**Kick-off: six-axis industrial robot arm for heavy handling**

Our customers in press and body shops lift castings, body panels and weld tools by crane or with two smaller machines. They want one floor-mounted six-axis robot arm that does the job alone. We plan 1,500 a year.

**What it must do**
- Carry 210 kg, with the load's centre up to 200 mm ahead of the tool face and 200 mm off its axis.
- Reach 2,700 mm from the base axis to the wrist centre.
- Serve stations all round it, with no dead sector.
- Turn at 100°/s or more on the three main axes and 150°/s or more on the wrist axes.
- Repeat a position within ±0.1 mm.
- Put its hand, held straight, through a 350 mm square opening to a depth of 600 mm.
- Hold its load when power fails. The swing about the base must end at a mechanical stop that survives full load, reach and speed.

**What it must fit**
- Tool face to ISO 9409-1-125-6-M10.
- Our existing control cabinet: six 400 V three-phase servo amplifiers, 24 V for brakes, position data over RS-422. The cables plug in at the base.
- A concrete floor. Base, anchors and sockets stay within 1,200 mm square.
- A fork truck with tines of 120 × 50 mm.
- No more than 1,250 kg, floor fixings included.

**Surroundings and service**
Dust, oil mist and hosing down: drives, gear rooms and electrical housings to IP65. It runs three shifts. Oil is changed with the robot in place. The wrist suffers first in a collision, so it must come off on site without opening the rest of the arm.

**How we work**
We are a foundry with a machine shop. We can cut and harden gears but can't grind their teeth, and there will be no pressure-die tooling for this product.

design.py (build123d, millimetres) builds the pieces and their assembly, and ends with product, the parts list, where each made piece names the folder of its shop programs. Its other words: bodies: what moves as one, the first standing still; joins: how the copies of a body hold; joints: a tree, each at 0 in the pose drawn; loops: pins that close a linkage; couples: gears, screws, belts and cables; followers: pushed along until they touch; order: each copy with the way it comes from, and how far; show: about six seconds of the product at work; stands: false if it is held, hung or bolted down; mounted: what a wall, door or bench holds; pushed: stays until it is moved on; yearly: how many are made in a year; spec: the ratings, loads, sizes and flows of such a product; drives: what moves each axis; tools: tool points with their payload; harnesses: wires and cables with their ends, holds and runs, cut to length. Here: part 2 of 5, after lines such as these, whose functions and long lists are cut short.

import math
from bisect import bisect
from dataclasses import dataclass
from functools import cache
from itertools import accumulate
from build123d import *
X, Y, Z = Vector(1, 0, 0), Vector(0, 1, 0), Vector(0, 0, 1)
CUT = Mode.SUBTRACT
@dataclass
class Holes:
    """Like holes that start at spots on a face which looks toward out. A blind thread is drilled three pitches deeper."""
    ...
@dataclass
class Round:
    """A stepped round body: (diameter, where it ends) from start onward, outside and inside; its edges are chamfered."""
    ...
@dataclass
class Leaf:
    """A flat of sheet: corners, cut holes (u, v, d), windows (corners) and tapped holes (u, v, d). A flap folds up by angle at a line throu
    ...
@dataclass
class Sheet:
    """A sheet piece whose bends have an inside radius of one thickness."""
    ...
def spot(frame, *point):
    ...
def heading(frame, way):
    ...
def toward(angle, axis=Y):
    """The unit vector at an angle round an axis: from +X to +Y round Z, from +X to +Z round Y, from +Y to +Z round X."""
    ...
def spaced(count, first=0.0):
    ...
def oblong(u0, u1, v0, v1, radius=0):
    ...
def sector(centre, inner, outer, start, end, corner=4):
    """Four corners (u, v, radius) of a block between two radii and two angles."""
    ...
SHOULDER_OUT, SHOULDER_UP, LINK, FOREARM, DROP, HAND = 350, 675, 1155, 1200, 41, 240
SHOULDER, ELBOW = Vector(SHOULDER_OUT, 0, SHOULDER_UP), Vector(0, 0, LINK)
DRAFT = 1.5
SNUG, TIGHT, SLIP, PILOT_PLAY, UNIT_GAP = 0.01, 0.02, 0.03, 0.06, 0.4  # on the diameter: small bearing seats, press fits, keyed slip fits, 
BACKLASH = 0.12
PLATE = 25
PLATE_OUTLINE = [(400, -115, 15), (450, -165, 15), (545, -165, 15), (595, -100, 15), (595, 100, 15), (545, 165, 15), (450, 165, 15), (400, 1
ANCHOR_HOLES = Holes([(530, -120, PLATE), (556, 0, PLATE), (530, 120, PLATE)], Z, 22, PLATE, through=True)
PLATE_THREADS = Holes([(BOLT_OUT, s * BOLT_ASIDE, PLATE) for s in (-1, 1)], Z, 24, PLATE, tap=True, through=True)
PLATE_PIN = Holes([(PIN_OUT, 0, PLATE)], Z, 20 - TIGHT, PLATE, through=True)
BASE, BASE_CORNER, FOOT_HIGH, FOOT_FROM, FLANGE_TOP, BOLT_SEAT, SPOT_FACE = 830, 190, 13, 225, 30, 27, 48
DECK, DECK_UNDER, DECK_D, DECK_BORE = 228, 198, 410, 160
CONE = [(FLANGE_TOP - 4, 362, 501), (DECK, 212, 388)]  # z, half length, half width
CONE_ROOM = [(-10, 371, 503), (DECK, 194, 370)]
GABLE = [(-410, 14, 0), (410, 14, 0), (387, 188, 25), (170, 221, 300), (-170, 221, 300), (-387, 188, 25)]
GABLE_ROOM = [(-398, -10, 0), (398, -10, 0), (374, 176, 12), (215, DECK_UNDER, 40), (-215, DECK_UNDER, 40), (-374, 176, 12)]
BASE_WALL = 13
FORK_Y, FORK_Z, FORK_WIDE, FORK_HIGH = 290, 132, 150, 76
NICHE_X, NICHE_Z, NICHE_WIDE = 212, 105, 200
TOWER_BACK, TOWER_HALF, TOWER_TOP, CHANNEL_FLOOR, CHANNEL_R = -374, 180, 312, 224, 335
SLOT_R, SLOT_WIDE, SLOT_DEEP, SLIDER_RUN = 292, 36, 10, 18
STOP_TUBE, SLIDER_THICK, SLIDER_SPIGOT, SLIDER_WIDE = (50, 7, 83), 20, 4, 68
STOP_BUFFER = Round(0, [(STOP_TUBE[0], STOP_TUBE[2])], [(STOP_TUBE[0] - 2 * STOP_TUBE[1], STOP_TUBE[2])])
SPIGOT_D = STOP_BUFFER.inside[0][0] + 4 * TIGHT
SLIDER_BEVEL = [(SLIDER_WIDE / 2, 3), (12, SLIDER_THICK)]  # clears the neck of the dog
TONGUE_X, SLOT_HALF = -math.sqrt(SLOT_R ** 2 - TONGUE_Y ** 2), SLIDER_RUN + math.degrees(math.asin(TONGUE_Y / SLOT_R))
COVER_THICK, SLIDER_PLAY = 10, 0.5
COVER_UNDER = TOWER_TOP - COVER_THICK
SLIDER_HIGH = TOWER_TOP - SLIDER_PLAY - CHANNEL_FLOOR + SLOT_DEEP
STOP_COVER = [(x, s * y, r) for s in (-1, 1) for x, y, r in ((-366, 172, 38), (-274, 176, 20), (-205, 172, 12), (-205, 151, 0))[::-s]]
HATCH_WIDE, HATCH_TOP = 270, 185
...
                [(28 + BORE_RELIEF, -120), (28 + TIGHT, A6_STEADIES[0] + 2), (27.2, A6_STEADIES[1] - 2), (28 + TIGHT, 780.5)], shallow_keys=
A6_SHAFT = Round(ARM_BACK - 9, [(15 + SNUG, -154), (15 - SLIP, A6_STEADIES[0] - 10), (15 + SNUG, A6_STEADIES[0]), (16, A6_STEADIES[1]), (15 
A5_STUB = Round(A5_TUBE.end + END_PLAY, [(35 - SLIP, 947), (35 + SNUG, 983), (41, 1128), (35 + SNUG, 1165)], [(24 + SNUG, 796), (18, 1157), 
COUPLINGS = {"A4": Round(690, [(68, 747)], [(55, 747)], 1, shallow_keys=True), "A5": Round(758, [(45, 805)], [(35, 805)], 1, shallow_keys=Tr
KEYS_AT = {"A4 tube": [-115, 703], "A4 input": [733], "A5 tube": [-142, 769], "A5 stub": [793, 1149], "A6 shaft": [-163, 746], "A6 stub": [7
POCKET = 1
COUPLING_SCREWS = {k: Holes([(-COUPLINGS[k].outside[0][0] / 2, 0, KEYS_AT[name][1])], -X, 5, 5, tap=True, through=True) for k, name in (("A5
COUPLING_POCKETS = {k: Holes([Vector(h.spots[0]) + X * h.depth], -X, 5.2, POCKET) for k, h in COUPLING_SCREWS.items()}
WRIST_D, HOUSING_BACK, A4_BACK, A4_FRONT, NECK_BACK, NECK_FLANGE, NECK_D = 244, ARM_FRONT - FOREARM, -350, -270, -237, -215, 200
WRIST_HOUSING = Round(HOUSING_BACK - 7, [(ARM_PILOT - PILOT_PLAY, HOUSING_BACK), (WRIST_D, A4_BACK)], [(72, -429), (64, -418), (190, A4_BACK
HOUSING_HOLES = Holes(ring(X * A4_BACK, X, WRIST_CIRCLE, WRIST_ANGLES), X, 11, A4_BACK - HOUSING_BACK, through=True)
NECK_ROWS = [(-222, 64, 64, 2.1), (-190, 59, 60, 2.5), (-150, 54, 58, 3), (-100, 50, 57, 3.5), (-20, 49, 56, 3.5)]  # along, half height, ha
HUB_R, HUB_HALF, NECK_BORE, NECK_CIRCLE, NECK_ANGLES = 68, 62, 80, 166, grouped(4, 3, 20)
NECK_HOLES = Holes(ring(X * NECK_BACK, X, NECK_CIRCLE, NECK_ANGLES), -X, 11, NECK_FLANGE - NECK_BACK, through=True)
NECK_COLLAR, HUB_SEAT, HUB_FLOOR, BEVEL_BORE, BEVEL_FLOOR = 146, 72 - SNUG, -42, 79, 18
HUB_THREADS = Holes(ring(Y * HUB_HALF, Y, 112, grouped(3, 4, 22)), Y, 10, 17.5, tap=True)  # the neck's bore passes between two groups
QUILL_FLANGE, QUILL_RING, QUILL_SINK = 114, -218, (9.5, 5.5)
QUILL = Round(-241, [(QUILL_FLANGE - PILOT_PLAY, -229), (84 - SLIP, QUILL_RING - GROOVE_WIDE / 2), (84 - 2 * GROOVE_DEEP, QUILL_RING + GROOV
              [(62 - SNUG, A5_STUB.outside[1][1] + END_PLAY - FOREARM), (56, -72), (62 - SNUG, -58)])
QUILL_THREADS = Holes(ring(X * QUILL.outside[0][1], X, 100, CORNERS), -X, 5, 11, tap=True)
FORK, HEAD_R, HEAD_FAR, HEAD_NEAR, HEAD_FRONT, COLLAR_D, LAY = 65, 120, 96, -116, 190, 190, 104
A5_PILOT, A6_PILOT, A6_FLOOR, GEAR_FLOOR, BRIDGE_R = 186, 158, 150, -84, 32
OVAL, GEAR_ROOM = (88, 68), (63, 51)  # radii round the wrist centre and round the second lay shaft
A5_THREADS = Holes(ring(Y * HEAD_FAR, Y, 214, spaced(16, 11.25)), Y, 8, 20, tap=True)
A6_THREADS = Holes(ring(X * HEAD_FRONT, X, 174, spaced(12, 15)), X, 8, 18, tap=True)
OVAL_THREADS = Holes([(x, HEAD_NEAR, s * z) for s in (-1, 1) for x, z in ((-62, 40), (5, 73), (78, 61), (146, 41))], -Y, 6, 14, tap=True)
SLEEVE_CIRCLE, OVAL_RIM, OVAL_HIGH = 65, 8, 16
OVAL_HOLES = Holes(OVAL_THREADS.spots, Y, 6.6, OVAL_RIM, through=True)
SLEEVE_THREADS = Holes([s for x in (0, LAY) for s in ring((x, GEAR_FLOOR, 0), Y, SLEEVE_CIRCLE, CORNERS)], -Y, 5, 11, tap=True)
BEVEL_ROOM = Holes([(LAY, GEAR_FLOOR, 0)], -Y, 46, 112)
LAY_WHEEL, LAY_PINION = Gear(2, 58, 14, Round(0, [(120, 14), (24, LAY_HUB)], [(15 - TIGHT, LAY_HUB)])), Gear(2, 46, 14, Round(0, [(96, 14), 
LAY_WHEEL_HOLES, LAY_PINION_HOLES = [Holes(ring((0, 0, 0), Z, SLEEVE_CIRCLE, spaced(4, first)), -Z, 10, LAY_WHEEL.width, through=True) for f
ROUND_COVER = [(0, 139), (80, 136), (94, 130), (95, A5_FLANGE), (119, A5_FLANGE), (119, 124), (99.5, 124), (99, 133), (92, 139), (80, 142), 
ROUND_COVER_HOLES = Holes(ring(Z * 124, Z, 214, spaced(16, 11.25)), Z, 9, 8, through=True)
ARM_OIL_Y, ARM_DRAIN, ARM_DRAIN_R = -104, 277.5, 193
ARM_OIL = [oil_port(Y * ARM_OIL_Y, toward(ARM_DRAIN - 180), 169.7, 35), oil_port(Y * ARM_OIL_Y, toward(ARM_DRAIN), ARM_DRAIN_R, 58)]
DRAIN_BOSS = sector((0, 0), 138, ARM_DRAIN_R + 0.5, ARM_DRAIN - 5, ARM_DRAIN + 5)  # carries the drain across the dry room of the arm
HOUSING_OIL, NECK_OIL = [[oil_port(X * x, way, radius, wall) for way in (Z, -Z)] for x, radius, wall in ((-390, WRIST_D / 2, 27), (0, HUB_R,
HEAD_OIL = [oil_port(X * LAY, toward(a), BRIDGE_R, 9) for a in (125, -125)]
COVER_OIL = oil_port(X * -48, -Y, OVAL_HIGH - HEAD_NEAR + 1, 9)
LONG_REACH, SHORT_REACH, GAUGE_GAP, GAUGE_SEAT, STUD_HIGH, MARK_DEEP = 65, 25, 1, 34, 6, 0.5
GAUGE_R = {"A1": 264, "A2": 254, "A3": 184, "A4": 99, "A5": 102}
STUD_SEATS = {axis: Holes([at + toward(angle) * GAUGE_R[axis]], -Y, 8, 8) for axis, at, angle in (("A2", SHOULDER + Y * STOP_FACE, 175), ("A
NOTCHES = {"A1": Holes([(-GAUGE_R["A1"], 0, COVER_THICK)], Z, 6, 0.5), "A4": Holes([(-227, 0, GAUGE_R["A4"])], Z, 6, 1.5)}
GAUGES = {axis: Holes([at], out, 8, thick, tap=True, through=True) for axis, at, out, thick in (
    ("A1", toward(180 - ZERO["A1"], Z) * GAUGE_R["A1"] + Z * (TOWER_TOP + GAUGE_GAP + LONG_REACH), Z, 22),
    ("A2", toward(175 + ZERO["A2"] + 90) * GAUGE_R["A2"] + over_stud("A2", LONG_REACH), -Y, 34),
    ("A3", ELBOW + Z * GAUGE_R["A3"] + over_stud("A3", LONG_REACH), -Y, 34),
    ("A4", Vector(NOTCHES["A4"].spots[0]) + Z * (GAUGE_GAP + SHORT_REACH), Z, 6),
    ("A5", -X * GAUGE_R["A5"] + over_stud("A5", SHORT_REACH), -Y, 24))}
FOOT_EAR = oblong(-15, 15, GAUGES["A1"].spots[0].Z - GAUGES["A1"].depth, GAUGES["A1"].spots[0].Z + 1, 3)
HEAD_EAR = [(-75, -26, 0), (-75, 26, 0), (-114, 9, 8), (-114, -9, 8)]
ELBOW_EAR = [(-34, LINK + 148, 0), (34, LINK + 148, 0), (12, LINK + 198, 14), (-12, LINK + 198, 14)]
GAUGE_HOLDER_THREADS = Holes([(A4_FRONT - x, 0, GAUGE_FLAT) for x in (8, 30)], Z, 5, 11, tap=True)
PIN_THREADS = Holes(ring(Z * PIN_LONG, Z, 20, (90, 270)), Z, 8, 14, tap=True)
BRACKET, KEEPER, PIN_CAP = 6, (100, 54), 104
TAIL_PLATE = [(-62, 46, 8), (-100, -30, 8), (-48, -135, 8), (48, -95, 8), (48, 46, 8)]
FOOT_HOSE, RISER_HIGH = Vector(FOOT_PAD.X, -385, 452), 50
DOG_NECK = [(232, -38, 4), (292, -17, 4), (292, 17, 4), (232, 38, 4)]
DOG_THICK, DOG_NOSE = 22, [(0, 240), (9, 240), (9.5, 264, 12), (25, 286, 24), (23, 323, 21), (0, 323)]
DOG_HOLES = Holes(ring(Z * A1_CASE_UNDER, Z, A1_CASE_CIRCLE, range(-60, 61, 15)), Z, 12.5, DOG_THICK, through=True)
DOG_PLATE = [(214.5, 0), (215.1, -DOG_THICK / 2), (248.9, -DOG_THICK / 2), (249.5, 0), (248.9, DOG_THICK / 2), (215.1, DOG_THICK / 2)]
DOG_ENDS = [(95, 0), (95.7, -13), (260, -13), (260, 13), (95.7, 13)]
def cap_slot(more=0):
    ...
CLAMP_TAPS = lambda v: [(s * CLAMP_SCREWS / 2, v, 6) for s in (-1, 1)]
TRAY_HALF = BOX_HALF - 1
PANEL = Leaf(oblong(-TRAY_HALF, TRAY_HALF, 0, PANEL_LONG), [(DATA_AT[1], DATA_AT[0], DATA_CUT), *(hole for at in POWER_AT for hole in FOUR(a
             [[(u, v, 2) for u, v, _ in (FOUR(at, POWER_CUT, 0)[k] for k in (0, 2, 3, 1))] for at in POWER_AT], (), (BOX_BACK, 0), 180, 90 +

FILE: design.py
TRAY = Sheet(SHEET, Leaf([(x, s * y, *r) for s in (-1, 1) for x, y, *r in ((BOX_BACK, TRAY_HALF), (TRAY_STEP, TRAY_HALF), (TRAY_STEP, TONGUE_HALF), (TRAY_FRONT, TONGUE_HALF, TONGUE_CORNER))[::-s]],
                         [(x, y, 9) for x, y, _ in TRAY_THREADS.spots] + [(TRAY_CLAMP[0], TRAY_CLAMP[1] + u, 6.6) for u, _, _ in CLAMP_TAPS(0)]
                         + [(*EARTH_AT, 6.6)] + [(x, y, 5.5) for x, y, _ in CASE_THREADS.spots]), [PANEL])
HOOD_FOLD = BOX_HALF - SHEET
HOOD = Sheet(SHEET, Leaf([(x, s * y) for s in (-1, 1) for x, y in ((HOOD_SIDE[4][0], HOOD_FOLD), (HOOD_SIDE[3][0], HOOD_FOLD), (HOOD_SIDE[3][0], HOOD_FOLD - 5), (HOOD_NOSE, HOOD_FOLD - 25))[::-s]],
                         [(x, y, 13) for x, y, _ in HOOD_THREADS.spots] + [(0, 0, 2 * HOOD_CLEAR)]),
             [Leaf([(s * x, TOWER_TOP - SHEET - z) for x, z in HOOD_SIDE], at=(0, s * HOOD_FOLD), way=s * 90) for s in (-1, 1)])
RISER_FOLD = CLAMP_HIGH + 2 * BRACKET
RISER = Sheet(BRACKET, Leaf([(-28, 94, 6), (28, 94, 6), (50, 72, 6), (50, RISER_FOLD), (-50, RISER_FOLD), (-50, 72, 6)], [(x, y, 9) for x, y, _ in RISER_THREADS.spots]),
              [Leaf([(-50, 0), (50, 0), (50, RISER_HIGH + 4, 6), (-50, RISER_HIGH + 4, 6)], taps=CLAMP_TAPS(RISER_HIGH - 2 * BRACKET), at=(0, RISER_FOLD), way=-90)])
OUTRIGGER_FOLD, OUTRIGGER_REACH = FOOT_HOSE.Z - CLAMP_HIGH - 2 * BRACKET - FOOT_PAD.Z, FOOT_PAD.Y - FOOT_HOSE.Y - 2 * BRACKET
OUTRIGGER = Sheet(BRACKET, Leaf([(-40, -18, 8), (40, -18, 8), (40, OUTRIGGER_FOLD), (-40, OUTRIGGER_FOLD)], [(s.X - FOOT_PAD.X, 0, 9) for s in FOOT_THREADS.spots]),
                  [Leaf([(-40, 0), (40, 0), (40, 20), (20, OUTRIGGER_REACH + 52, 8), (-20, OUTRIGGER_REACH + 52, 8), (-40, 20)],
                        taps=[(0, OUTRIGGER_REACH + u, d) for u, _, d in CLAMP_TAPS(0)], at=(0, OUTRIGGER_FOLD))])
HOSE_RISE = ARM_HOSE.Z - ARM_HOSE_PAD - 2 * BRACKET
ARM_BRACKET = Sheet(BRACKET, Leaf([(-62, ARM_HOSE.Y + 2 * BRACKET), (62, ARM_HOSE.Y + 2 * BRACKET), (62, 14, 6), (-62, 14, 6)], [(x - ARM_HOSE.X, y, 9) for x, y, _ in ARM_HOSE_THREADS.spots]),
                    [Leaf([(-62, 0), (62, 0), (56, HOSE_RISE + 48, 34), (-56, HOSE_RISE + 48, 34)], [(0, HOSE_RISE, GLAND_BORE)], taps=[(s.X, HOSE_RISE + s.Z, 6) for s in GLAND_SPOTS],
                          at=(0, ARM_HOSE.Y + 2 * BRACKET), way=-90)])
GAUGE_HOLDER = Sheet(BRACKET, Leaf(oblong(A4_FRONT - 38, GAUGES["A4"].spots[0].X + 11, -11, 11, 6), [(x, y, 5.2) for x, y, _ in GAUGE_HOLDER_THREADS.spots], taps=[(GAUGES["A4"].spots[0].X, 0, 8)]))
TAIL_GUARD = Sheet(BRACKET, Leaf(TAIL_PLATE, [(0, 0, GLAND_BORE)] + [(s.X, s.Z, 6.6) for s in GLAND_SPOTS]))
PIN_KEEPER = Sheet(BRACKET, Leaf(oblong(-KEEPER[0] / 2, KEEPER[0] / 2, -KEEPER[1] / 2, KEEPER[1] / 2, KEEPER[1] / 2 - 1), [(s * KEEPER_SCREWS / 2, 0, 9) for s in (-1, 1)] + [(s.Y, 0, 9) for s in PIN_THREADS.spots]))
PIVOT_CAP = Sheet(BRACKET, Leaf([(0, 0, PIN_CAP / 2)], [(s.X, s.Y, 9) for s in PIN_THREADS.spots]))
ELBOW_CAP = Sheet(CAP_THICK, Leaf([(0, 0, CAP_D / 2)], [(s.X, s.Z - LINK, 5.5) for s in CAP_THREADS.spots if s.X > 0],
                                  [cap_slot(), oblong(-CAP_D, 0.1, -CAP_D, CAP_D)]))  # in halves that close round the hose
BEARING_RETAINER = Sheet(RETAINER_THICK, Leaf([(-77, 0, 8), (0, -68, 48), (77, 0, 8), (0, 68, 48)], [(0, 0, WEB_BORE), *((s * RETAINER_SCREWS / 2, 0, 6.6) for s in (-1, 1))]))
HOLDER_FOLD, HOLDER_AT = 150, (122, 22)
CABLE_HOLDER = Sheet(BRACKET, Leaf([(45, 100, 8), (120, 70, 8), (160, 70, 8), (HOLDER_AT[0] + 50, 120, 8), (HOLDER_AT[0] + 50, HOLDER_FOLD), (HOLDER_AT[0] - 50, HOLDER_FOLD), (45, 128, 8)],
                                   [(z, y, 9) for _, y, z in BACK_THREADS.spots[-2:]]),
                     [Leaf([(-50, 0), (50, 0), (50, 38, 6), (-50, 38, 6)], taps=CLAMP_TAPS(HOLDER_AT[1]), at=(HOLDER_AT[0], HOLDER_FOLD))])

# ---------------------------------------------------------------- motors and cable fittings
MAIN_LONG, MAIN_FLANGE, WRIST_LONG, WRIST_FLANGE, MOTOR_KEY, A5_GRIP = 325, 18, 240, 13, (6, 28), 55
MAIN_SOCKETS, WRIST_SOCKETS, ANGLED_SOCKETS = [(106, -24, 302), (106, 24, 302)], [(80, 0, 150), (80, 0, 196)], [(82, 30, 150), (82, 30, 196)]  # power, resolver
CABLE_TUBE = Round(DECK - 12, [(TUBE_D - 2, GEAR_ROOF), (TUBE_D + 4 * TIGHT, COLUMN_FLOOR), (94, COLUMN_FLOOR + 5)], [(80, COLUMN_FLOOR + 5)])
GROMMET_AT = 157
GUIDE_RING, GUIDE_HIGH = 64, 36.5  # the hose twists and slides in it
HOSE_D, TRUNK_D, BRANCH_D, CLAMP_EAR, GLAND_FLANGE, GLAND_LONG, SOCKET_FLANGE, SOCKET_DEEP = 54, 42, 32, 9, 6, 36, 4, 14
CLAMP_HOLES = Holes([(s * CLAMP_SCREWS / 2, 0, CLAMP_EAR) for s in (-1, 1)], Z, 6.6, CLAMP_EAR, through=True)
CLAMP_THREADS = Holes(CLAMP_HOLES.spots, Z, 6, CLAMP_EAR, tap=True, through=True)
GLAND_FLANGE_HOLES = Holes([(s.X, s.Z, GLAND_FLANGE) for s in GLAND_SPOTS], Z, 6.6, GLAND_FLANGE, through=True)


# ---------------------------------------------------------------- features
def side(y):
    """The plane at y on which (u, v) is (x, z); its normal is -Y."""
    return Plane.XZ.offset(-y)


def outline(corners, plane=Plane.XY):
    """A face through corners (u, v, radius); a single corner is a circle."""
    with BuildSketch() as sketch:
        if len(corners) == 1:
            with Locations(corners[0][:2]):
                Circle(corners[0][2])
        else:
            Polygon(*[c[:2] for c in corners], align=None)
            for u, v, *radius in corners:
                if radius and radius[0]:
                    fillet(sketch.vertices().sort_by_distance((u, v, 0))[0], radius[0])
    face = sketch.face()
    return plane * (face if face.normal_at().Z > 0 else -face)


def block(corners, plane, amount, taper=0.0, mode=Mode.ADD):
    face = outline(corners, plane)
    return extrude(face if amount > 0 else -face, abs(amount), taper=taper, mode=mode)


def lug(corners, root, tip, mode=Mode.ADD):
    """A drafted block along Y that narrows from its root to its tip."""
    return block(corners, side(root), root - tip, DRAFT, mode)


def turned(profile, axis=Z, at=(0, 0, 0), mode=Mode.ADD):
    """Revolves corners (radius, place along the axis, and a corner radius if any)."""
    across = Plane(at, z_dir=axis).x_dir
    return revolve(outline(profile, Plane(at, across, across.cross(axis))), Axis(at, axis), mode=mode)


def barrel(d, start, end, axis=Z, at=(0, 0, 0), mode=Mode.ADD):
    return turned([(0, start), (d / 2, start), (d / 2, end), (0, end)], axis, at, mode)


def boss(d, root, tip, axis=Y, at=(0, 0, 0), edge=0, mode=Mode.ADD):
    """A drafted round, d across at its tip."""
    return turned([(0, root), (d / 2 + abs(tip - root) * math.tan(math.radians(DRAFT)), root), (d / 2, tip, edge), (0, tip)], axis, at, mode)


def seat(d, mouth, floor, axis=Z, at=(0, 0, 0), lead=0.4):
    """A bored seat with a lead-in."""
    way = math.copysign(1, floor - mouth)
    turned([(0, mouth - way), (d / 2 + lead, mouth - way), (d / 2 + lead, mouth), (d / 2, mouth + way * lead), (d / 2, floor), (0, floor)], axis, at, CUT)


def contour(steps, start, edge, inside=False):
    """(radius, z) along one side of a Round, with its outer corners chamfered, but for those of grooves."""
    points, sign = [], -1 if inside else 1
    for k, (d, end) in enumerate(steps):
        for z, way, other in ((steps[k - 1][1] if k else start, 1, k - 1), (end, -1, k + 1)):
            proud = sign * (d - steps[other][0]) / 2 if 0 <= other < len(steps) else math.inf
            groove = 0 <= other - way < len(steps) and sign * (steps[other - way][0] - d) >= -edge
            points += [(d / 2 - sign * edge, z), (d / 2, z + way * edge)][::way] if proud > 1.1 * edge > 0 and not groove else [(d / 2, z)]
    return points


def stepped(shape, axis=Z, at=(0, 0, 0)):
    inner = contour(shape.inside, shape.start, shape.edge, True) or [(0, shape.start), (0, shape.end)]
    turned(contour(shape.outside, shape.start, shape.edge) + inner[::-1], axis, at)


def drill(*sets):
    tools = []
    for holes in sets:
        r, deep, clear = holes.d / 2, holes.depth, 2
        if holes.through:
            profile = [(r, -deep - clear), (0, -deep - clear)]
        elif holes.tap:
            core, drilled = r - holes.pitch / 2, deep + 3 * holes.pitch
            profile = [(r, -deep), (core, -deep), (core, -drilled), (0, -drilled - 0.6 * core)]
        else:
            profile = [(r, -deep), (0, -deep - 0.6 * r)]
        tool = turned([(0, 0), (r, 0), *profile], mode=Mode.PRIVATE)
        tools += [place * tool for place in holes.places()]
    add(tools, mode=CUT)


def dowel_slot(slot):
    extrude(slot.face(), slot.depth, -slot.out, mode=CUT)


def flank(module, teeth):
    """(radius, half the tooth's angle in radians) at the root, and at three places up the involute."""
    pitch = module * teeth / 2
    base, root, tip = pitch * math.cos(math.radians(20)), pitch - 1.25 * module, pitch + 1.05 * module
    involute = lambda r: math.tan(a := math.acos(min(base / r, 1))) - a
    low = max(base, root)
    return [(r, (math.pi * module / 2 - BACKLASH) / 2 / pitch + involute(pitch) - involute(r)) for r in (root, low, (low + tip) / 2, tip)]


def tooth_gap(module, teeth):
    """The gap between two teeth, about +X."""
    upper = [(r * math.cos(math.pi / teeth - a), r * math.sin(math.pi / teeth - a)) for r, a in flank(module, teeth)]
    with BuildSketch() as gap:
        with BuildLine():
            for s in (1, -1):
                root, low, middle, tip = [(u, s * v) for u, v in upper]
                if root != low:
                    Line(root, low)
                ThreePointArc(low, middle, tip)
                Line(tip, (tip[0] + module, 0))
            Line(upper[0], root)
        make_face()
    return gap.face()


def toothed(gear):
    """The blank with its teeth; a tooth stands on +X."""
    stepped(gear.blank)
    gap = extrude(tooth_gap(gear.module, gear.teeth), gear.width, dir=Z, mode=Mode.PRIVATE)
    add([Rot(0, 0, a) * gap for a in spaced(gear.teeth, 180 / gear.teeth)], mode=CUT)


def seat_depth(wide=KEY, shallow=False):
    return SHALLOW_SEAT if shallow else KEY_SEAT[wide]


def keyway_top(bore, wide=KEY, shallow=False):
    return bore / 2 + (SHALLOW_KEYWAY if shallow else KEYWAY[wide])


def keyway(bore, start, end, wide=KEY, shallow=False):
    block(oblong(0, keyway_top(bore, wide, shallow), -wide / 2, wide / 2), Plane.XY.offset(start), end - start, mode=CUT)


def key_shape(d, z, wide=KEY, long=KEY_LONG, mode=CUT, shallow=False):
    """A round-ended key, or its seat, on the +X side of a shaft."""
    with BuildSketch(Plane.YZ.offset(round(d) / 2 - seat_depth(wide, shallow))) as sketch:
        with Locations((0, z)):
            SlotOverall(long, wide, rotation=90)
    extrude(sketch.sketch, wide, mode=mode)


def zero_mark(d, plane, long):
    """A V-shaped line along the top of a round."""
    block([(0, d / 2 - MARK_DEEP), (2 * MARK_DEEP, d / 2 + MARK_DEEP), (-2 * MARK_DEEP, d / 2 + MARK_DEEP)], plane, long, mode=CUT)


def diameter_at(shape, z):
    return next(d for d, end in shape.outside if z <= end)


def oval(radii, y, less=0.0):
    """The egg shape round both lay shafts."""
    big, small = radii[0] - less, radii[1] - less
    u, v = (big - small) / LAY, math.sqrt(1 - ((big - small) / LAY) ** 2)
    with BuildSketch(side(y)) as sketch:
        with BuildLine():
            rear = ThreePointArc((big * u, big * v), (-big, 0), (big * u, -big * v))
            front = ThreePointArc((LAY + small * u, -small * v), (LAY + small, 0), (LAY + small * u, small * v))
            Line(rear @ 1, front @ 0)
            Line(front @ 1, rear @ 0)
        make_face()
    return sketch.sketch.face()


def cross_section(x, y0, y1, z0, z1, n, mid, slope):
    """The outline across X at x, widest at mid. n: 2 is an ellipse, 6 nearly square. Both halves lean in by slope, the draft."""
    y, half, edges = (y0 + y1) / 2, (y1 - y0) / 2, []
    for high in (z1 - mid, z0 - mid):
        lean = min(slope * abs(high), 0.6 * half)
        turns = [k * math.pi / 400 for k in range(401)]
        rise = [abs(math.sin(t)) ** (2 / n) if 0 < k < 400 else 0 for k, t in enumerate(turns)]
        fine = [Vector(x, y + (half - lean * r) * math.copysign(abs(math.cos(t)) ** (2 / n), math.cos(t)), mid + high * r) for t, r in zip(turns, rise)]
        run = [0, *accumulate((b - a).length for a, b in zip(fine, fine[1:]))]
        spots = [(bisect(run, s := run[-1] * k / 12) - 1, s) for k in range(1, 12)]
        points = [fine[0], *(fine[i] + (fine[i + 1] - fine[i]) * ((s - run[i]) / (run[i + 1] - run[i])) for i, s in spots), fine[-1]]
        ways = [Vector(0, -lean, way * high).normalized() * (run[-1] / 12) for way in (1, -1)]
        edges.append(Edge.make_spline(points, ways, parameters=list(range(13)), scale=False))
    return Wire(edges)


def even(rows, count):
    """Rows at even steps, on curves that pass through the given ones and never overshoot them."""
    steps = [math.hypot(b[0] - a[0], max(abs(v - u) for u, v in zip(a[1:5], b[1:5]))) for a, b in zip(rows, rows[1:])]
    rates = [[(v - u) / h for u, v in zip(a, b)] for a, b, h in zip(rows, rows[1:], steps)]
    slopes = [rates[0], *([2 * p * q / (p + q) if p * q > 0 else 0 for p, q in zip(a, b)] for a, b in zip(rates, rates[1:])), rates[-1]]
    out = []
    for i in range(count):
        s, k = i * sum(steps) / (count - 1), 0
        while k < len(steps) - 1 and s > steps[k]:
            s, k = s - steps[k], k + 1
        t, h = s / steps[k], steps[k]
        out.append([(1 + 2 * t) * (1 - t) ** 2 * a + t * (1 - t) ** 2 * h * p + t * t * (3 - 2 * t) * b + t * t * (t - 1) * h * q
                    for a, b, p, q in zip(rows[k], rows[k + 1], slopes[k], slopes[k + 1])])
    return out


def sculpted(rows, plane, count, round_end=0):
    """A smooth solid along the plane's X through rows (x, y0, y1, z0, z1, n, mid); round_end closes it as a barrel of that radius."""
    if round_end:
        x, y0, y1, z0, z1, n, mid = rows[-1]
        shares = [(f, 1 - (1 - f) ** 4 * 1.3) for f in (1, 0.99, 0.97, 0.93, 0.87, 0.8, 0.7, 0.6, 0.5, 0.4, 0.3, 0.2, 0.12)]
        rows = rows[:-1] + [(x - round_end * (1 - math.sqrt(1 - f * f)), y0 * f, y1 * f, mid + (z0 - mid) * g, mid + (z1 - mid) * g, n, mid) for f, g in shares]
    rows = even(rows, count)
    near = [(rows[max(k - 1, 0)], rows[min(k + 1, count - 1)]) for k in range(count)]
    steep = [min(math.hypot(1, max(abs(b[1] - a[1]), abs(b[2] - a[2])) / (b[0] - a[0])), 4) for a, b in near]
    return Solid.make_loft([plane * cross_section(*r, math.tan(math.radians(DRAFT)) * s) for r, s in zip(rows, steep)])


# ---------------------------------------------------------------- base frame
def gabled_cone(ellipses, gable):
    with BuildPart() as cone:
        for z, long, wide in ellipses:
            with BuildSketch(Plane.XY.offset(z)):
                Ellipse(wide, long, rotation=90)
        loft()
        extrude(outline(gable, Plane.YZ), BASE / 2, both=True, mode=Mode.INTERSECT)
    return cone.part


def fork_pockets(wall=0, mode=CUT):
    wide, high = FORK_WIDE / 2 + wall, FORK_HIGH / 2 + wall
    return [block(oblong(s * FORK_Y - wide - 2 * wall * (s < 0), s * FORK_Y + wide + 2 * wall * (s > 0), FORK_Z - high, FORK_Z + high + 3 * wall, 10 + wall), Plane.YZ.offset(-350), 700, mode=mode) for s in (-1, 1)]


def niche(wall=0):
    block(oblong(NICHE_X + 8 - wall, 450, -NICHE_WIDE / 2 - wall, NICHE_WIDE / 2 + wall, 20 + wall), Plane.XY.offset(NICHE_Z - wall), 140, -4, CUT)


@cache
def base_skin(stock=0):
    with BuildPart() as base:
        rim = oblong(-BASE / 2, BASE / 2, -BASE / 2, BASE / 2, BASE_CORNER)
        block(rim, Plane.XY.offset(FOOT_HIGH), -FOOT_HIGH - stock, 3)
        for plane in (Plane.XZ, Plane.YZ):
            extrude(outline([(-FOOT_FROM - 9, -6), (FOOT_FROM + 9, -6), (FOOT_FROM - 10, FOOT_HIGH), (10 - FOOT_FROM, FOOT_HIGH)], plane), BASE, both=True, mode=CUT)
        block(rim, Plane.XY.offset(FOOT_HIGH), FLANGE_TOP - FOOT_HIGH, 3)
        cone = gabled_cone(CONE, GABLE)
        add(cone.fillet(12, [e for f in cone.faces() if f.geom_type == GeomType.BSPLINE for e in f.edges() if e.center().Z > FLANGE_TOP]))
        niche()
        block(oblong(TOWER_BACK, -140, -TOWER_HALF, TOWER_HALF, 45), Plane.XY.offset(FLANGE_TOP - 2), COVER_UNDER + stock - FLANGE_TOP + 2, DRAFT)
        turned([(0, CHANNEL_FLOOR), (CHANNEL_R, CHANNEL_FLOOR, 3), (CHANNEL_R + 3, TOWER_TOP + 10), (0, TOWER_TOP + 10)], mode=CUT)
        boss(DECK_D, DECK_UNDER, DECK + stock, Z)
    return base.part


@cache
def base_room():
    with BuildPart() as room:
        add(gabled_cone(CONE_ROOM, GABLE_ROOM))
        block(oblong(TOWER_BACK + BASE_WALL, -120, BASE_WALL - TOWER_HALF, TOWER_HALF - BASE_WALL, 32), Plane.XY.offset(-10), DECK_UNDER + 10, DRAFT)
        fork_pockets(BASE_WALL)
        niche(BASE_WALL)
        block(oblong(-HATCH_WIDE / 2, HATCH_WIDE / 2, FLANGE_TOP, HATCH_TOP, 10), Plane.YZ.offset(TOWER_BACK - 20), 60)
    return room.part


def arc_slot(half_angle, wide, z, amount, mode):
    with BuildSketch(Plane.XY.offset(z)) as sketch:
        with BuildLine():
            arc = CenterArc((0, 0), SLOT_R, 180 - half_angle, 2 * half_angle, mode=Mode.PRIVATE)
        SlotArc(arc, wide)
    extrude(sketch.sketch, amount, dir=Z, mode=mode)


def make_base_frame():
    with BuildPart() as base:
        add(base_skin())
        add(base_room(), mode=CUT)
        fork_pockets()
        seat(DECK_BORE, DECK, DECK_UNDER - 1)
        arc_slot(SLOT_HALF, SLOT_WIDE, CHANNEL_FLOOR - SLOT_DEEP, SLOT_DEEP, CUT)
        for at in BASE_BOLTS.spots:
            barrel(SPOT_FACE, 0, 4, at=at, mode=CUT)
        drill(BASE_BOLTS, BASE_PINS, DECK_HOLES, HOOD_THREADS, TOWER_DOWELS, TRAY_THREADS, BASE_EARTH)
    return base.part


# ---------------------------------------------------------------- rotating column
@cache
def column_skin():
    with BuildPart() as column:
        for way in (1, -1):
            block(HULL_SIDE, side(0), way * 180, DRAFT)
        block(HULL_PLAN, Plane.XY, 1000, mode=Mode.INTERSECT)
        walls = [f for f in column.faces() if abs(f.normal_at().Z) < 1e-6 and abs(f.normal_at().Y) > 0.3]
        fillet([e for f in walls for e in f.edges() if sum(e in w.edges() for w in walls) == 1], HULL_EDGE)
        turned([(0, COLUMN_UNDER), (A1_CASE_D / 2, COLUMN_UNDER), (A1_CASE_D / 2, 400, 14), (150, 432, 60), (0, 445)])
        boss(A2.carrier + 10, -10, CHEEK_FACE, at=SHOULDER)
        boss(2 * WELL_R, CHEEK_BACK + 30, WELL_FLOOR, at=SHOULDER, edge=5, mode=CUT)
        boss(PIVOT_BOSS, -150, PIVOT_FACE, at=PIVOT)
        for corners in COLUMN_STOPS:
            lug(corners, 0, STOP_FACE)
        boss(26, -STOP_FACE, 0, at=STUD_SEATS["A2"].spots[0])
        lug(FOOT_EAR, -228, -GAUGE_R["A1"] - 14)
        lug(oblong(FOOT_PAD.X - 43, FOOT_PAD.X + 43, FOOT_PAD.Z - 22, FOOT_PAD.Z + 22, 8), -190, FOOT_PAD.Y)
        boss(108, 0, TAIL_HOSE.Y, at=TAIL_HOSE - Y * TAIL_HOSE.Y)
        lug(SIDE_RIB, SIDE_BOSS.Y + 8, SIDE_BOSS.Y)
        boss(22, 8, 0, at=SIDE_BOSS, edge=3)
    return column.part


@cache
def column_room(stock=0):
    with BuildPart() as room:
        extrude(outline(ROOM_SIDE, side(0)), 180, both=True)
        block(ROOM_PLAN, Plane.XY, 1000, mode=Mode.INTERSECT)
        block(MOUTH_PLAN, Plane.XY.offset(600), 220)
        barrel(2 * WELL_R + 34, -200, 200, Y, SHOULDER, CUT)
        boss(PIVOT_BOSS - 8, -170, PIVOT_FACE + PIN_SEAT, at=PIVOT, edge=8, mode=CUT)
        block(oblong(PIVOT.X - 80, PIVOT.X + 78, -170, 170), Plane.XY.offset(PIVOT.Z - PIVOT_WEB / 2), PIVOT_WEB, mode=CUT)  # ties the balancer's pin to the far wall
        for corners in FLOOR_PADS:
            block(corners, Plane.XY.offset(COLUMN_FLOOR + stock), -20, mode=CUT)
        barrel(WINDOW_D, 100, 200, Y, WINDOW)  # way out for the cables of the A1 and A2 motors
        barrel(GLAND_BORE, -30, 40, Y, TAIL_HOSE)
    return room.part


def gear_sump(mode=CUT):
    return boss(A1_PILOT - 10, COLUMN_UNDER - 20, GEAR_ROOF, Z, edge=5, mode=mode)


def make_rotating_column():
    with BuildPart() as column:
        add(column_skin())
        add(column_room(), mode=CUT)
        gear_sump()
        seat(A1_PILOT, COLUMN_UNDER, COLUMN_UNDER + 8)
        seat(TUBE_D, COLUMN_FLOOR, GEAR_ROOF - 1)
        seat(MOTOR_PILOT, COLUMN_FLOOR, COLUMN_FLOOR - PILOT_DEEP, at=-X * A1_OFFSET)
        barrel(60, GEAR_ROOF - 1, COLUMN_FLOOR, at=-X * A1_OFFSET, mode=CUT)
        seat(CHEEK_BORE, CHEEK_FACE, WELL_FLOOR, Y, SHOULDER)
        seat(MOTOR_PILOT, WELL_FLOOR, WELL_FLOOR - PILOT_DEEP, Y, SHOULDER)
        seat(PIN_D, PIVOT_FACE, PIVOT_FACE + PIVOT_PILOT.depth - 0.5, Y, PIVOT)
        barrel(GAUGE_SEAT, 0, 2, at=GAUGES["A1"].spots[0], mode=CUT)
        drill(PIVOT_PILOT)
        drill(PIVOT_LOCK)
        drill(COLUMN_THREADS, A1_MOTOR_THREADS, RISER_THREADS, CHEEK_HOLES, A2_MOTOR_THREADS, TAIL_THREADS, FOOT_THREADS, COLUMN_OIL, GAUGES["A1"], STUD_SEATS["A2"])
    return column.part


# ---------------------------------------------------------------- link arm
ALONG_LINK = Plane((0, 0, 0), Z, Y)
LINK_BUFFERS = [Holes([toward(a) * A2_STOP_R + Y * A2_STOP_Y], toward(a + s * 90), 10, 15, tap=True) for a, s in zip(LINK_STOPS, (-1, 1))]
ARM_BUFFERS = [Holes([toward(a) * A3_STOP_R + Y * A3_STOP_Y], toward(a + s * 90), 10, 15, tap=True) for a, s in zip(ARM_STOPS, (-1, 1))]


def link_body(rows, count, round_end=0):
    return sculpted([(z, -half, half, outer, inner, n, LINK_PARTING) for z, half, outer, inner, n in rows], ALONG_LINK, count, round_end)


def brow_fittings(mode):
    """What stands in the mouth under the brow: the ridge across the disc, the balancer's outer lug and the earth boss."""
    turned(RIDGE, toward(RIDGE_TURN), RIDGE_FROM, mode)
    lug(LUG, LUG_OUT, LUG_FACE, mode)
    boss(22, 20, 0, at=LINK_EARTH.spots[0], mode=mode)


def flute(more=0):
    """The long hollow down the link's outer face."""
    turned([(0, FLUTE[0][1]), *((r + more, *rest) for r, *rest in FLUTE), (0, FLUTE[-1][1])], Z, Y * FLUTE_AXIS, CUT)

@cache
def link_skin():
    with BuildPart() as link:
        add(link_body(LINK_ROWS, 40, LINK_ROWS[-1][1]))
        block(BROW, side(DISC_OUT + 2), 200, mode=CUT)
        block(ROD_SLOT, side(LUG_IN + 3), LUG_IN - LUG_OUT + 6, mode=CUT)
        for at in SCOOPS:
            extrude(outline(SCOOP, Plane(at, Y, X)), 150, both=True, mode=CUT)
        flute()
        turned([(0, LINK_FACE), (LINK_DISC - 2, LINK_FACE), (LINK_DISC, DISC_OUT, 12), (110, DISC_OUT - 9, 400), (0, DISC_OUT - 11)], Y)
        brow_fittings(Mode.ADD)
        boss(96, LUG_IN, -164, at=-X * CRANK, edge=8)
        for x, y, z in LINK_OIL.spots:
            boss(34, DISC_OUT + 4, y, at=(x, 0, z))
        block(FRONT_LUG, side(LINK_FACE - 3), 44)
        for start, end in ((LINK_STOPS[0], LINK_STOPS[0] + 9), (REAR_STOP_FROM, LINK_STOPS[1])):
            block(sector((0, 0), A2_STOP_R - STOP_HALF, A2_STOP_R + STOP_HALF, start, end), side(A2_STOP_Y + STOP_HALF), 72)
        for ear in (REAR_EAR, DISC_EAR):
            lug(ear, GAUGES["A2"].spots[0].Y, GAUGES["A2"].spots[0].Y + GAUGES["A2"].depth)
        for tip in (0, GAUGES["A3"].depth):
            lug(ELBOW_EAR, LINK_PARTING, GAUGES["A3"].spots[0].Y + tip)
        lug(sector((0, LINK), A3_STOP_R - STOP_HALF, A3_STOP_R + STOP_HALF, *ELBOW_STOP), -226, A3_STOP_Y + STOP_HALF)
        boss(A3.carrier + 10, -245, ELBOW_FACE, at=ELBOW)
        boss(CAP_D + 8, -290, CAP_SEAT, at=ELBOW)
        barrel(CAP_D + 2, CAP_SEAT, -400, Y, ELBOW, CUT)
    return link.part


@cache
def link_room(stock=0):
    with BuildPart() as room:
        add(link_body(LINK_ROOM, 30))
        flute(FLUTE_WALL)
        boss(CUP_D - 4, -380, CUP_FLOOR, at=ELBOW, edge=4)
        lug(CUP_NOTCH, CAP_SEAT + 20, CAP_SEAT - 1)
        if stock:
            barrel(CUP_D - 12, CUP_FLOOR, CUP_FLOOR - stock, Y, ELBOW, CUT)
        brow_fittings(CUT)
        for at in SCOOPS:
            lug(oblong(-54, 54, at.Z - 16, at.Z + 16, 8), at.Y + 2, at.Y + SCOOP_WALL, CUT)
        barrel(104, LUG_IN - 1, -150, Y, -X * CRANK, CUT)
    return room.part


def planet_sump(mode=CUT):
    return turned([(0, LINK_FACE + 20), (A2.body / 2 - 3, LINK_FACE + 20), (A2.body / 2 - 5, -172), (156, -186, 6), (0, -186)], Y, mode=mode)


def make_link_arm():
    with BuildPart() as link:
        add(link_skin())
        add(link_room(), mode=CUT)
        planet_sump()
        seat(A2.body, LINK_FACE, LINK_FACE - 14, Y)
        seat(CHEEK_BORE, ELBOW_FACE, ELBOW_FACE - 7, Y, ELBOW)
        seat(PIN_D, LUG_FACE, LUG_FACE + PIN_LONG, Y, -X * CRANK)
        drill(PIN_PILOT)
        drill(LINK_THREADS, CUP_HOLES, CAP_THREADS, KEEPER_THREADS, SCOOP_HOLES, LINK_OIL, LINK_EARTH, GAUGES["A2"], GAUGES["A3"], *LINK_BUFFERS)
    return link.part


# ---------------------------------------------------------------- arm
def arm_body(wall=0):
    return sculpted([(x, low + wall, high - wall, wall - half, half - wall, n, 0) for x, low, high, half, n in ARM_ROWS], Plane.XZ, 20)


def saddle(corners, near, far):
    """A pad across the parting, drafted both ways."""
    for tip in (near, far):
        lug(corners, 0, tip)


@cache
def arm_skin():
    with BuildPart() as arm:
        add(arm_body())
        turned([(0, ARM_SIDE), (ELBOW_RING, ARM_SIDE), (ELBOW_RING + 3, -60, 30), (140, -10), (0, -10)], Y)
        boss(256, 90, ARM_PAD)
        block(ARM_BLOCK, side(-60), -60 - BLOCK_FACE)
        barrel(24, -60 - BLOCK_FACE, 0, Y, STUD_SEATS["A3"].spots[0])
        lug(DRAIN_BOSS, ARM_OIL_Y + 14, ARM_OIL_Y - 14)
        saddle(ARM_FIN, -14, 14)
        saddle(ARM_HORN, -20, 20)
        saddle(oblong(ARM_HOSE.X - 64, ARM_HOSE.X + 64, 70, ARM_HOSE_PAD + 2, 6), -44, 20)
        saddle(oblong(ARM_CLAMP.X - 20, ARM_CLAMP.X + 20, 120, ARM_CLAMP.Z + 4, 6), -4, ARM_CLAMP.Y + 52)
        block(oblong(ARM_HOSE.X - 66, ARM_HOSE.X + 66, -46, 22), Plane.XY.offset(ARM_HOSE_PAD), 10, mode=CUT)
        block(oblong(ARM_CLAMP.X - 22, ARM_CLAMP.X + 22, -6, ARM_CLAMP.Y + 54), Plane.XY.offset(ARM_CLAMP.Z), 10, mode=CUT)
        x, y, z = ARM_BOSS.spots[0]
        boss(34, -50, y, at=(x, 0, z), edge=3)
    return arm.part


@cache
def arm_room():
    with BuildPart() as room:
        add(arm_body(ARM_WALL))
        block(oblong(-200, 200, -250, 250), Plane.YZ.offset(ARM_BACK + 26), ARM_FRONT - ARM_BACK - 60, mode=Mode.INTERSECT)
        block(GEAR_HATCH, Plane.YZ.offset(ARM_BACK - 30), 60)
        barrel(ARM_THROAT, ARM_FRONT - 50, ARM_FRONT + 30, X, -Z * DROP)
        turned([(0, SUMP_WALL), (140, SUMP_WALL, 8), (148, -112), (162, -112), (162, -160), (0, -160)], Y, mode=CUT)
        boss(58, SUMP_WALL - 2, SEAL_FLOOR + 5, edge=3, mode=CUT)
        block(DRAIN_BOSS, side(ARM_OIL_Y + 13), 40, mode=CUT)
        boss(246, 160, 114, edge=5, mode=CUT)
        block(oblong(-150, 150, -DROP - WEB_HALF, WEB_HALF - DROP), Plane.YZ.offset(WEB_BACK), WEB_FRONT - WEB_BACK, mode=CUT)  # carries the rear bearing of the wrist's shafts
        for at, low, half in ((ARM_HOSE.X, ARM_HOSE_PAD - 26, 60), (ARM_CLAMP.X, ARM_CLAMP.Z - 30, 14)):
            block(oblong(at - half, at + half, -24, 110, 8), Plane.XY.offset(low), 60, mode=CUT)
    return room.part


def elbow_sump(mode=CUT):
    return turned([(0, ARM_SIDE - 20), (A3.body / 2 - 3, ARM_SIDE - 20), (A3.body / 2 - 5, -94), (128, SUMP_FLOOR, 4), (0, SUMP_FLOOR)], Y, mode=mode)


def make_arm_housing():
    with BuildPart() as arm:
        add(arm_skin())
        add(arm_room(), mode=CUT)
        elbow_sump()
        seat(A3.body, ARM_SIDE, ARM_SIDE + 14, Y)
        seat(42, SUMP_FLOOR, SEAL_FLOOR, Y)
        barrel(30, SEAL_FLOOR, SEAL_FLOOR + 6, Y, mode=CUT)
        seat(MOTOR_PILOT, ARM_PAD, ARM_PAD - PILOT_DEEP, Y)
        barrel(150, 100, ARM_PAD, Y, mode=CUT)
        seat(WEB_SEAT, WEB_BACK, WEB_FLOOR, X, -Z * DROP)
        barrel(WEB_BORE, WEB_FLOOR, WEB_FRONT + 1, X, -Z * DROP, CUT)
        seat(ARM_PILOT, ARM_FRONT, ARM_FRONT - 8, X, -Z * DROP)
        drill(ARM_THREADS, A3_MOTOR_THREADS, FRONT_THREADS, BACK_THREADS, BACK_DOWELS, RETAINER_THREADS, ARM_HOSE_THREADS, ARM_CLAMP_THREADS)
        drill(ARM_BOSS, STUD_SEATS["A3"], *ARM_OIL, FRONT_CLAMPING, *SIDE_CLAMPING, *ARM_BUFFERS)
    return arm.part


# ---------------------------------------------------------------- wrist castings
@cache
def neck_skin():
    with BuildPart() as neck:
        add(sculpted([(x, -high, high, -wide, wide, n, 0) for x, high, wide, n in NECK_ROWS], Plane.XZ, 8))
        turned([(0, NECK_BACK), (NECK_D / 2, NECK_BACK), (NECK_D / 2 - 4, NECK_FLANGE + 2.5, 3), (50, NECK_FLANGE + 12), (0, NECK_FLANGE + 12)], X)
        turned([(0, -HUB_HALF), (HUB_R - 2, -HUB_HALF), (HUB_R, 0), (HUB_R - 2, HUB_HALF), (0, HUB_HALF)], Y)
        boss(22, 10, 0, at=STUD_SEATS["A5"].spots[0])
    return neck.part


@cache
def neck_room():
    with BuildPart() as room:
        barrel(NECK_BORE - 1, NECK_BACK - 30, 0, X)
        turned([(0, -HUB_HALF - 30), (32, -HUB_HALF - 30), (32, HUB_FLOOR + 3), (37.5, HUB_FLOOR + 7), (37.5, HUB_HALF + 30), (0, HUB_HALF + 30)], Y)
    return room.part


def make_wrist_neck():
    with BuildPart() as neck:
        add(neck_skin())
        add(neck_room(), mode=CUT)
        seat(QUILL_FLANGE, NECK_BACK, QUILL.outside[0][1], X)
        seat(84, QUILL.outside[0][1], QUILL.outside[-2][1] + 1, X)
        seat(NECK_BORE, HUB_HALF, HUB_HALF - 8, Y)
        barrel(BEVEL_BORE, HUB_HALF, BEVEL_FLOOR, Y, mode=CUT)
        seat(HUB_SEAT, -HUB_HALF, HUB_FLOOR, Y)
        turned(oblong(NECK_COLLAR / 2, NECK_D / 2, NECK_FLANGE, NECK_FLANGE + 10), X, mode=CUT)
        drill(NECK_HOLES, HUB_THREADS, QUILL_THREADS, *NECK_OIL, NOTCHES["A4"], STUD_SEATS["A5"])
    return neck.part


@cache
def head_skin(stock=0):
    with BuildPart() as head:
        turned([(0, 98), (30, 98), (COLLAR_D / 2, 146, 25), (COLLAR_D / 2, HEAD_FRONT), (0, HEAD_FRONT)], X)
        barrel(2 * BRIDGE_R, -FORK - 5, FORK + 5, Y, X * LAY)
        for radii, root, tip in (((HEAD_R, 78), FORK, HEAD_FAR), ((OVAL[0] + 1.5, OVAL[1] + 1.5), -FORK, HEAD_NEAR)):
            face = oval(radii, root)
            cheek = extrude(face if root < 0 else -face, abs(tip - root) + stock, taper=DRAFT, mode=Mode.PRIVATE)
            add(cheek.fillet(6, cheek.faces().sort_by_distance((0, 0, 0))[0].edges()))
        lug(HEAD_EAR, -FORK - 1, GAUGES["A5"].spots[0].Y)
    return head.part


def gear_room(less=0.0, past=1, mode=CUT):
    with BuildSketch(side(GEAR_FLOOR - less)) as sketch:
        for x, r in zip((0, LAY), GEAR_ROOM):
            with Locations((x, 0)):
                Circle(r - less)
    return extrude(sketch.sketch, GEAR_FLOOR - HEAD_NEAR + past, mode=mode)


def make_swivel_head():
    with BuildPart() as head:
        add(head_skin())
        gear_room()
        seat(A5_PILOT, HEAD_FAR, FORK - 1, Y)
        seat(50, GEAR_FLOOR, 1 - FORK, Y)
        seat(50, GEAR_FLOOR, HUB_FLOOR + 1, Y, X * LAY)
        drill(BEVEL_ROOM)
        barrel(45, LAY, A6_FLOOR + 1, X, mode=CUT)
        seat(A6_PILOT, HEAD_FRONT, A6_FLOOR, X)
        drill(A5_THREADS, A6_THREADS, OVAL_THREADS, SLEEVE_THREADS, *HEAD_OIL, GAUGES["A5"])
    return head.part


def make_wrist_housing():
    with BuildPart() as housing:
        stepped(WRIST_HOUSING, X)
        drill(HOUSING_HOLES, *HOUSING_OIL)
    return housing.part


def oval_recess(mode=CUT):
    extrude(oval(OVAL, HEAD_NEAR, 24), OVAL_HIGH - 7, taper=55, mode=mode)


def oval_cover_blank():
    with BuildPart() as cover:
        extrude(oval(OVAL, HEAD_NEAR), OVAL_RIM, taper=5)
        fillet(cover.faces().sort_by(Axis.Y)[0].edges(), 2)
        extrude(oval(OVAL, HEAD_NEAR - OVAL_RIM, 21), OVAL_HIGH - OVAL_RIM, taper=62)
        fillet(cover.faces().sort_by(Axis.Y)[0].edges(), 25)
        turned([(0, -OVAL_RIM - 2), (13, -OVAL_RIM - 2), (11, 0, 1), (0, 0)], -Y, COVER_OIL.spots[0])
        oval_recess()
    return cover.part


# The covers, the bearing sleeves, the motor plate, the A5 carrier and the wrist's joint with the arm are bedded in flange sealant, which is not drawn
def make_oval_cover():
    with BuildPart() as cover:
        add(oval_cover_blank())
        drill(OVAL_HOLES, COVER_OIL)
    return cover.part


def make_round_cover():
    with BuildPart() as cover:
        turned(ROUND_COVER)
        drill(ROUND_COVER_HOLES)
    return cover.part


# ---------------------------------------------------------------- plates, sheet and stops
def sheet_piece(sheet):
    with BuildPart() as piece:
        for leaf in (sheet.base, *sheet.flaps):
            plane = Plane(sheet.folded(leaf))
            block(leaf.corners, plane, sheet.thick)
            for u, v, d in leaf.holes:
                barrel(d, 0, sheet.thick, plane.z_dir, plane.from_local_coords((u, v, 0)), CUT)
            for window in leaf.windows:
                block(window, plane, sheet.thick, mode=CUT)
        for flap in sheet.flaps:
            hinge, along = sheet.hinge(flap), [c[0] for c in flap.corners if c[1] == 0]
            revolve(hinge * outline(oblong(min(along), max(along), 0, sheet.thick), Plane.XZ), Axis(spot(hinge, 0, 0, 2 * sheet.thick), heading(hinge, X)), flap.angle)
        if sheet.threads():
            drill(*sheet.threads())
    return piece.part


def make_connector_tray():
    return sheet_piece(TRAY)


def make_box_hood():
    return sheet_piece(HOOD)


def make_riser_bracket():
    return sheet_piece(RISER)


def make_hose_outrigger():
    return sheet_piece(OUTRIGGER)


def make_arm_bracket():
    return sheet_piece(ARM_BRACKET)


def make_cable_holder():
    return sheet_piece(CABLE_HOLDER)


def make_tail_guard():
    return sheet_piece(TAIL_GUARD)


def make_bearing_retainer():
    return sheet_piece(BEARING_RETAINER)


def make_gauge_holder():
    return sheet_piece(GAUGE_HOLDER)


def make_pin_keeper():
    return sheet_piece(PIN_KEEPER)


def make_pivot_cap():
    return sheet_piece(PIVOT_CAP)


def make_elbow_cap():
    return sheet_piece(ELBOW_CAP)


def make_floor_plate():
    with BuildPart() as plate:
        block(PLATE_OUTLINE, Plane.XY, PLATE)
        drill(ANCHOR_HOLES, PLATE_THREADS, PLATE_PIN)
    return plate.part


def motor_seat(axis, less=0):
    with BuildSketch(Plane(WRIST_MOTORS[axis] + X * MOTOR_PLATE, toward(REAR_STAGES[axis][3], X), X)) as sketch:
        SlotCenterToCenter(2 * BELT_TAKE_UP, WRIST_MOTOR_PILOT - less)
    return sketch.sketch.face()


def make_motor_plate():
    with BuildPart() as plate:
        block(PLATE_SHAPE, Plane.YZ.offset(ARM_BACK), -MOTOR_PLATE)
        for axis in WRIST_MOTORS:
            extrude(motor_seat(axis), MOTOR_PLATE, -X, mode=CUT)
        chamfer([e for w in plate.faces().sort_by(Axis.X)[0].inner_wires() for e in w.edges()], 0.4)
        seat(TAIL_SEAT, ARM_BACK, A6_SHAFT.start, X, -Z * DROP)
        barrel(26, A6_SHAFT.start - 2, ARM_BACK, X, -Z * DROP, CUT)
        drill(WRIST_MOTOR_THREADS, MOTOR_PLATE_HOLES, PLATE_DOWEL)
        dowel_slot(PLATE_SLOT)
    return plate.part


def dog_blank():
    with BuildPart() as dog:
        middle = A1_CASE_UNDER - DOG_THICK / 2
        turned(DOG_PLATE, at=Z * middle)
        extrude(outline(DOG_ENDS, Plane(Z * middle, X, -Y)), 260, both=True, mode=Mode.INTERSECT)
        for way in (1, -1):
            block(DOG_NECK, Plane.XY.offset(middle), way * (DOG_THICK / 2 - 1), 3)
        turned(DOG_NOSE, X, Z * middle)
    return dog.part


def make_stop_dog():
    with BuildPart() as dog:
        add(dog_blank())
        drill(DOG_HOLES)
    return dog.part


def slider_tongue(z):
    radius = (SLOT_WIDE - 1) / 2
    with BuildSketch(Plane.XY.offset(z)) as sketch:
        with BuildLine():
            nose = CenterArc((0, SLIDER_THICK - radius), radius, 0, 180)
            Polyline(nose @ 1, (-radius, 0), (radius, 0), nose @ 0)
        make_face()
    return sketch.sketch.face()


def make_stop_slider():
    with BuildPart() as slider:
        half = SLIDER_HIGH / 2 - SLOT_DEEP - 2 * SLIDER_PLAY
        block([(-SLIDER_WIDE / 2, 0), (SLIDER_WIDE / 2, 0), *SLIDER_BEVEL, (-SLIDER_WIDE / 2, SLIDER_THICK)], Plane.XY.offset(-half), 2 * half)
        extrude(slider_tongue(-SLIDER_HIGH / 2), SLIDER_HIGH, Z)
        barrel(SPIGOT_D, 0, -SLIDER_SPIGOT, Y)
    return slider.part


def make_stop_buffer():
    return shaft(STOP_BUFFER)


def stop_cover_blank():
    with BuildPart() as cover:
        block(STOP_COVER, Plane.XY, COVER_THICK)
        barrel(2 * COVER_CLEAR, 0, COVER_THICK, mode=CUT)
        arc_slot(SLOT_HALF, SLOT_WIDE, 0, COVER_THICK, CUT)
        drill(Holes([(x, y, COVER_THICK) for x, y, _ in HOOD_THREADS.spots], Z, 13, COVER_THICK, through=True))
    return cover.part


def make_stop_cover():
    """The slider's two tongues end against this slot and the one in the base frame, so it cannot tip."""
    with BuildPart() as cover:
        add(stop_cover_blank())
        drill(COVER_DOWEL, NOTCHES["A1"])
        dowel_slot(COVER_SLOT)
    return cover.part


def make_resolver_board():
    with BuildPart() as board:
        block(oblong(-BOARD[0] / 2, BOARD[0] / 2, -BOARD[1] / 2, BOARD[1] / 2), Plane.XY, BOARD_THICK)
        drill(Holes([(u, v, BOARD_THICK) for u, v in BOARD_HOLES], Z, 3.2, BOARD_THICK, through=True))
        pegs = [*(y + s * 2.36 for y in PLUGS[:-1] for s in (-1, 1)), PLUGS[-1]]
        drill(Holes([(PLUG_X + 4.32, y, BOARD_THICK) for y in pegs], Z, 3, BOARD_THICK, through=True))  # pegs of the Micro-Fit 43045 headers
    return board.part


# ---------------------------------------------------------------- gears and shafts
def hub_screw(pulley):
    """It bears on the key."""
    d, end = pulley.hub[-1]
    return Holes([(d / 2, 0, end - 9)], X, 5, d / 2 - keyway_top(pulley.bore, WRIST_KEY[0]), tap=True, through=True)


def timing_pulley(pulley, key=KEY):
    wide, deep = PULLEY_GROOVE
    with BuildPart() as piece:
        stepped(pulley.blank)
        with BuildSketch():
            with PolarLocations(pulley.radius, pulley.teeth):
                SlotOverall(2 * deep, wide)
        extrude(amount=PULLEY_WIDE, mode=CUT)
        keyway(pulley.bore, 0, pulley.blank.end, key, pulley.shallow_keys)
    return piece.part


def motor_pinion(pulley):
    with BuildPart() as piece:
        add(timing_pulley(pulley, WRIST_KEY[0]))
        drill(hub_screw(pulley))
    return piece.part


def wheel(gear, holes):
    with BuildPart() as piece:
        toothed(gear)
        keyway(gear.blank.inside[0][0], 0, gear.blank.end)
        drill(holes)
    return piece.part


def tail_pocket(gear):
    return Holes([(-TAIL_D / 2, 0, gear.blank.end - TAIL_LONG + SLEEVE_OUT + ROTOR_SCREW.spots[0][2])], -X, 6.2, POCKET)

def pinion_shaft(gear):
    with BuildPart() as piece:
        toothed(gear)
        key_shape(TAIL_D, gear.blank.end - TAIL_LONG / 2, *MOTOR_KEY)
        drill(tail_pocket(gear))
    return piece.part


def shaft(shape, keys=(), holes=()):
    with BuildPart() as piece:
        stepped(shape)
        for z in keys:
            key_shape(diameter_at(shape, z), z, shallow=shape.shallow_keys)
        if holes:
            drill(*holes)
    return piece.part


def coupling(axis):
    shape = COUPLINGS[axis]
    with BuildPart() as sleeve:
        stepped(shape)
        keyway(shape.inside[0][0], shape.start, shape.end, shallow=shape.shallow_keys)
        if axis in COUPLING_SCREWS:
            drill(COUPLING_SCREWS[axis])
    return sleeve.part


def make_a1_pinion():
    return pinion_shaft(A1_PINION)


def make_a2_pinion():
    return pinion_shaft(A2_PINION)


def make_a3_pinion():
    return pinion_shaft(A3_PINION)


def make_a4_pinion():
    return motor_pinion(A4_PINION)


def make_a5_pinion():
    return motor_pinion(A5_PINION)


def make_a6_pinion():
    return motor_pinion(A6_PINION)


def make_a4_wheel():
    return timing_pulley(A4_WHEEL)


def make_a5_wheel():
    return timing_pulley(A5_WHEEL)


def make_a6_wheel():
    return timing_pulley(A6_WHEEL)


def make_lay_wheel():
    return wheel(LAY_WHEEL, LAY_WHEEL_HOLES)


def make_lay_pinion():
    return wheel(LAY_PINION, LAY_PINION_HOLES)


def make_a4_tube():
    return shaft(A4_TUBE, KEYS_AT["A4 tube"])


def make_a5_tube():
    return shaft(A5_TUBE, KEYS_AT["A5 tube"], [COUPLING_POCKETS["A5"]])


def make_a6_shaft():
    return shaft(A6_SHAFT, KEYS_AT["A6 shaft"], [COUPLING_POCKETS["A6"]])


def make_a5_stub():
    return shaft(A5_STUB, KEYS_AT["A5 stub"])
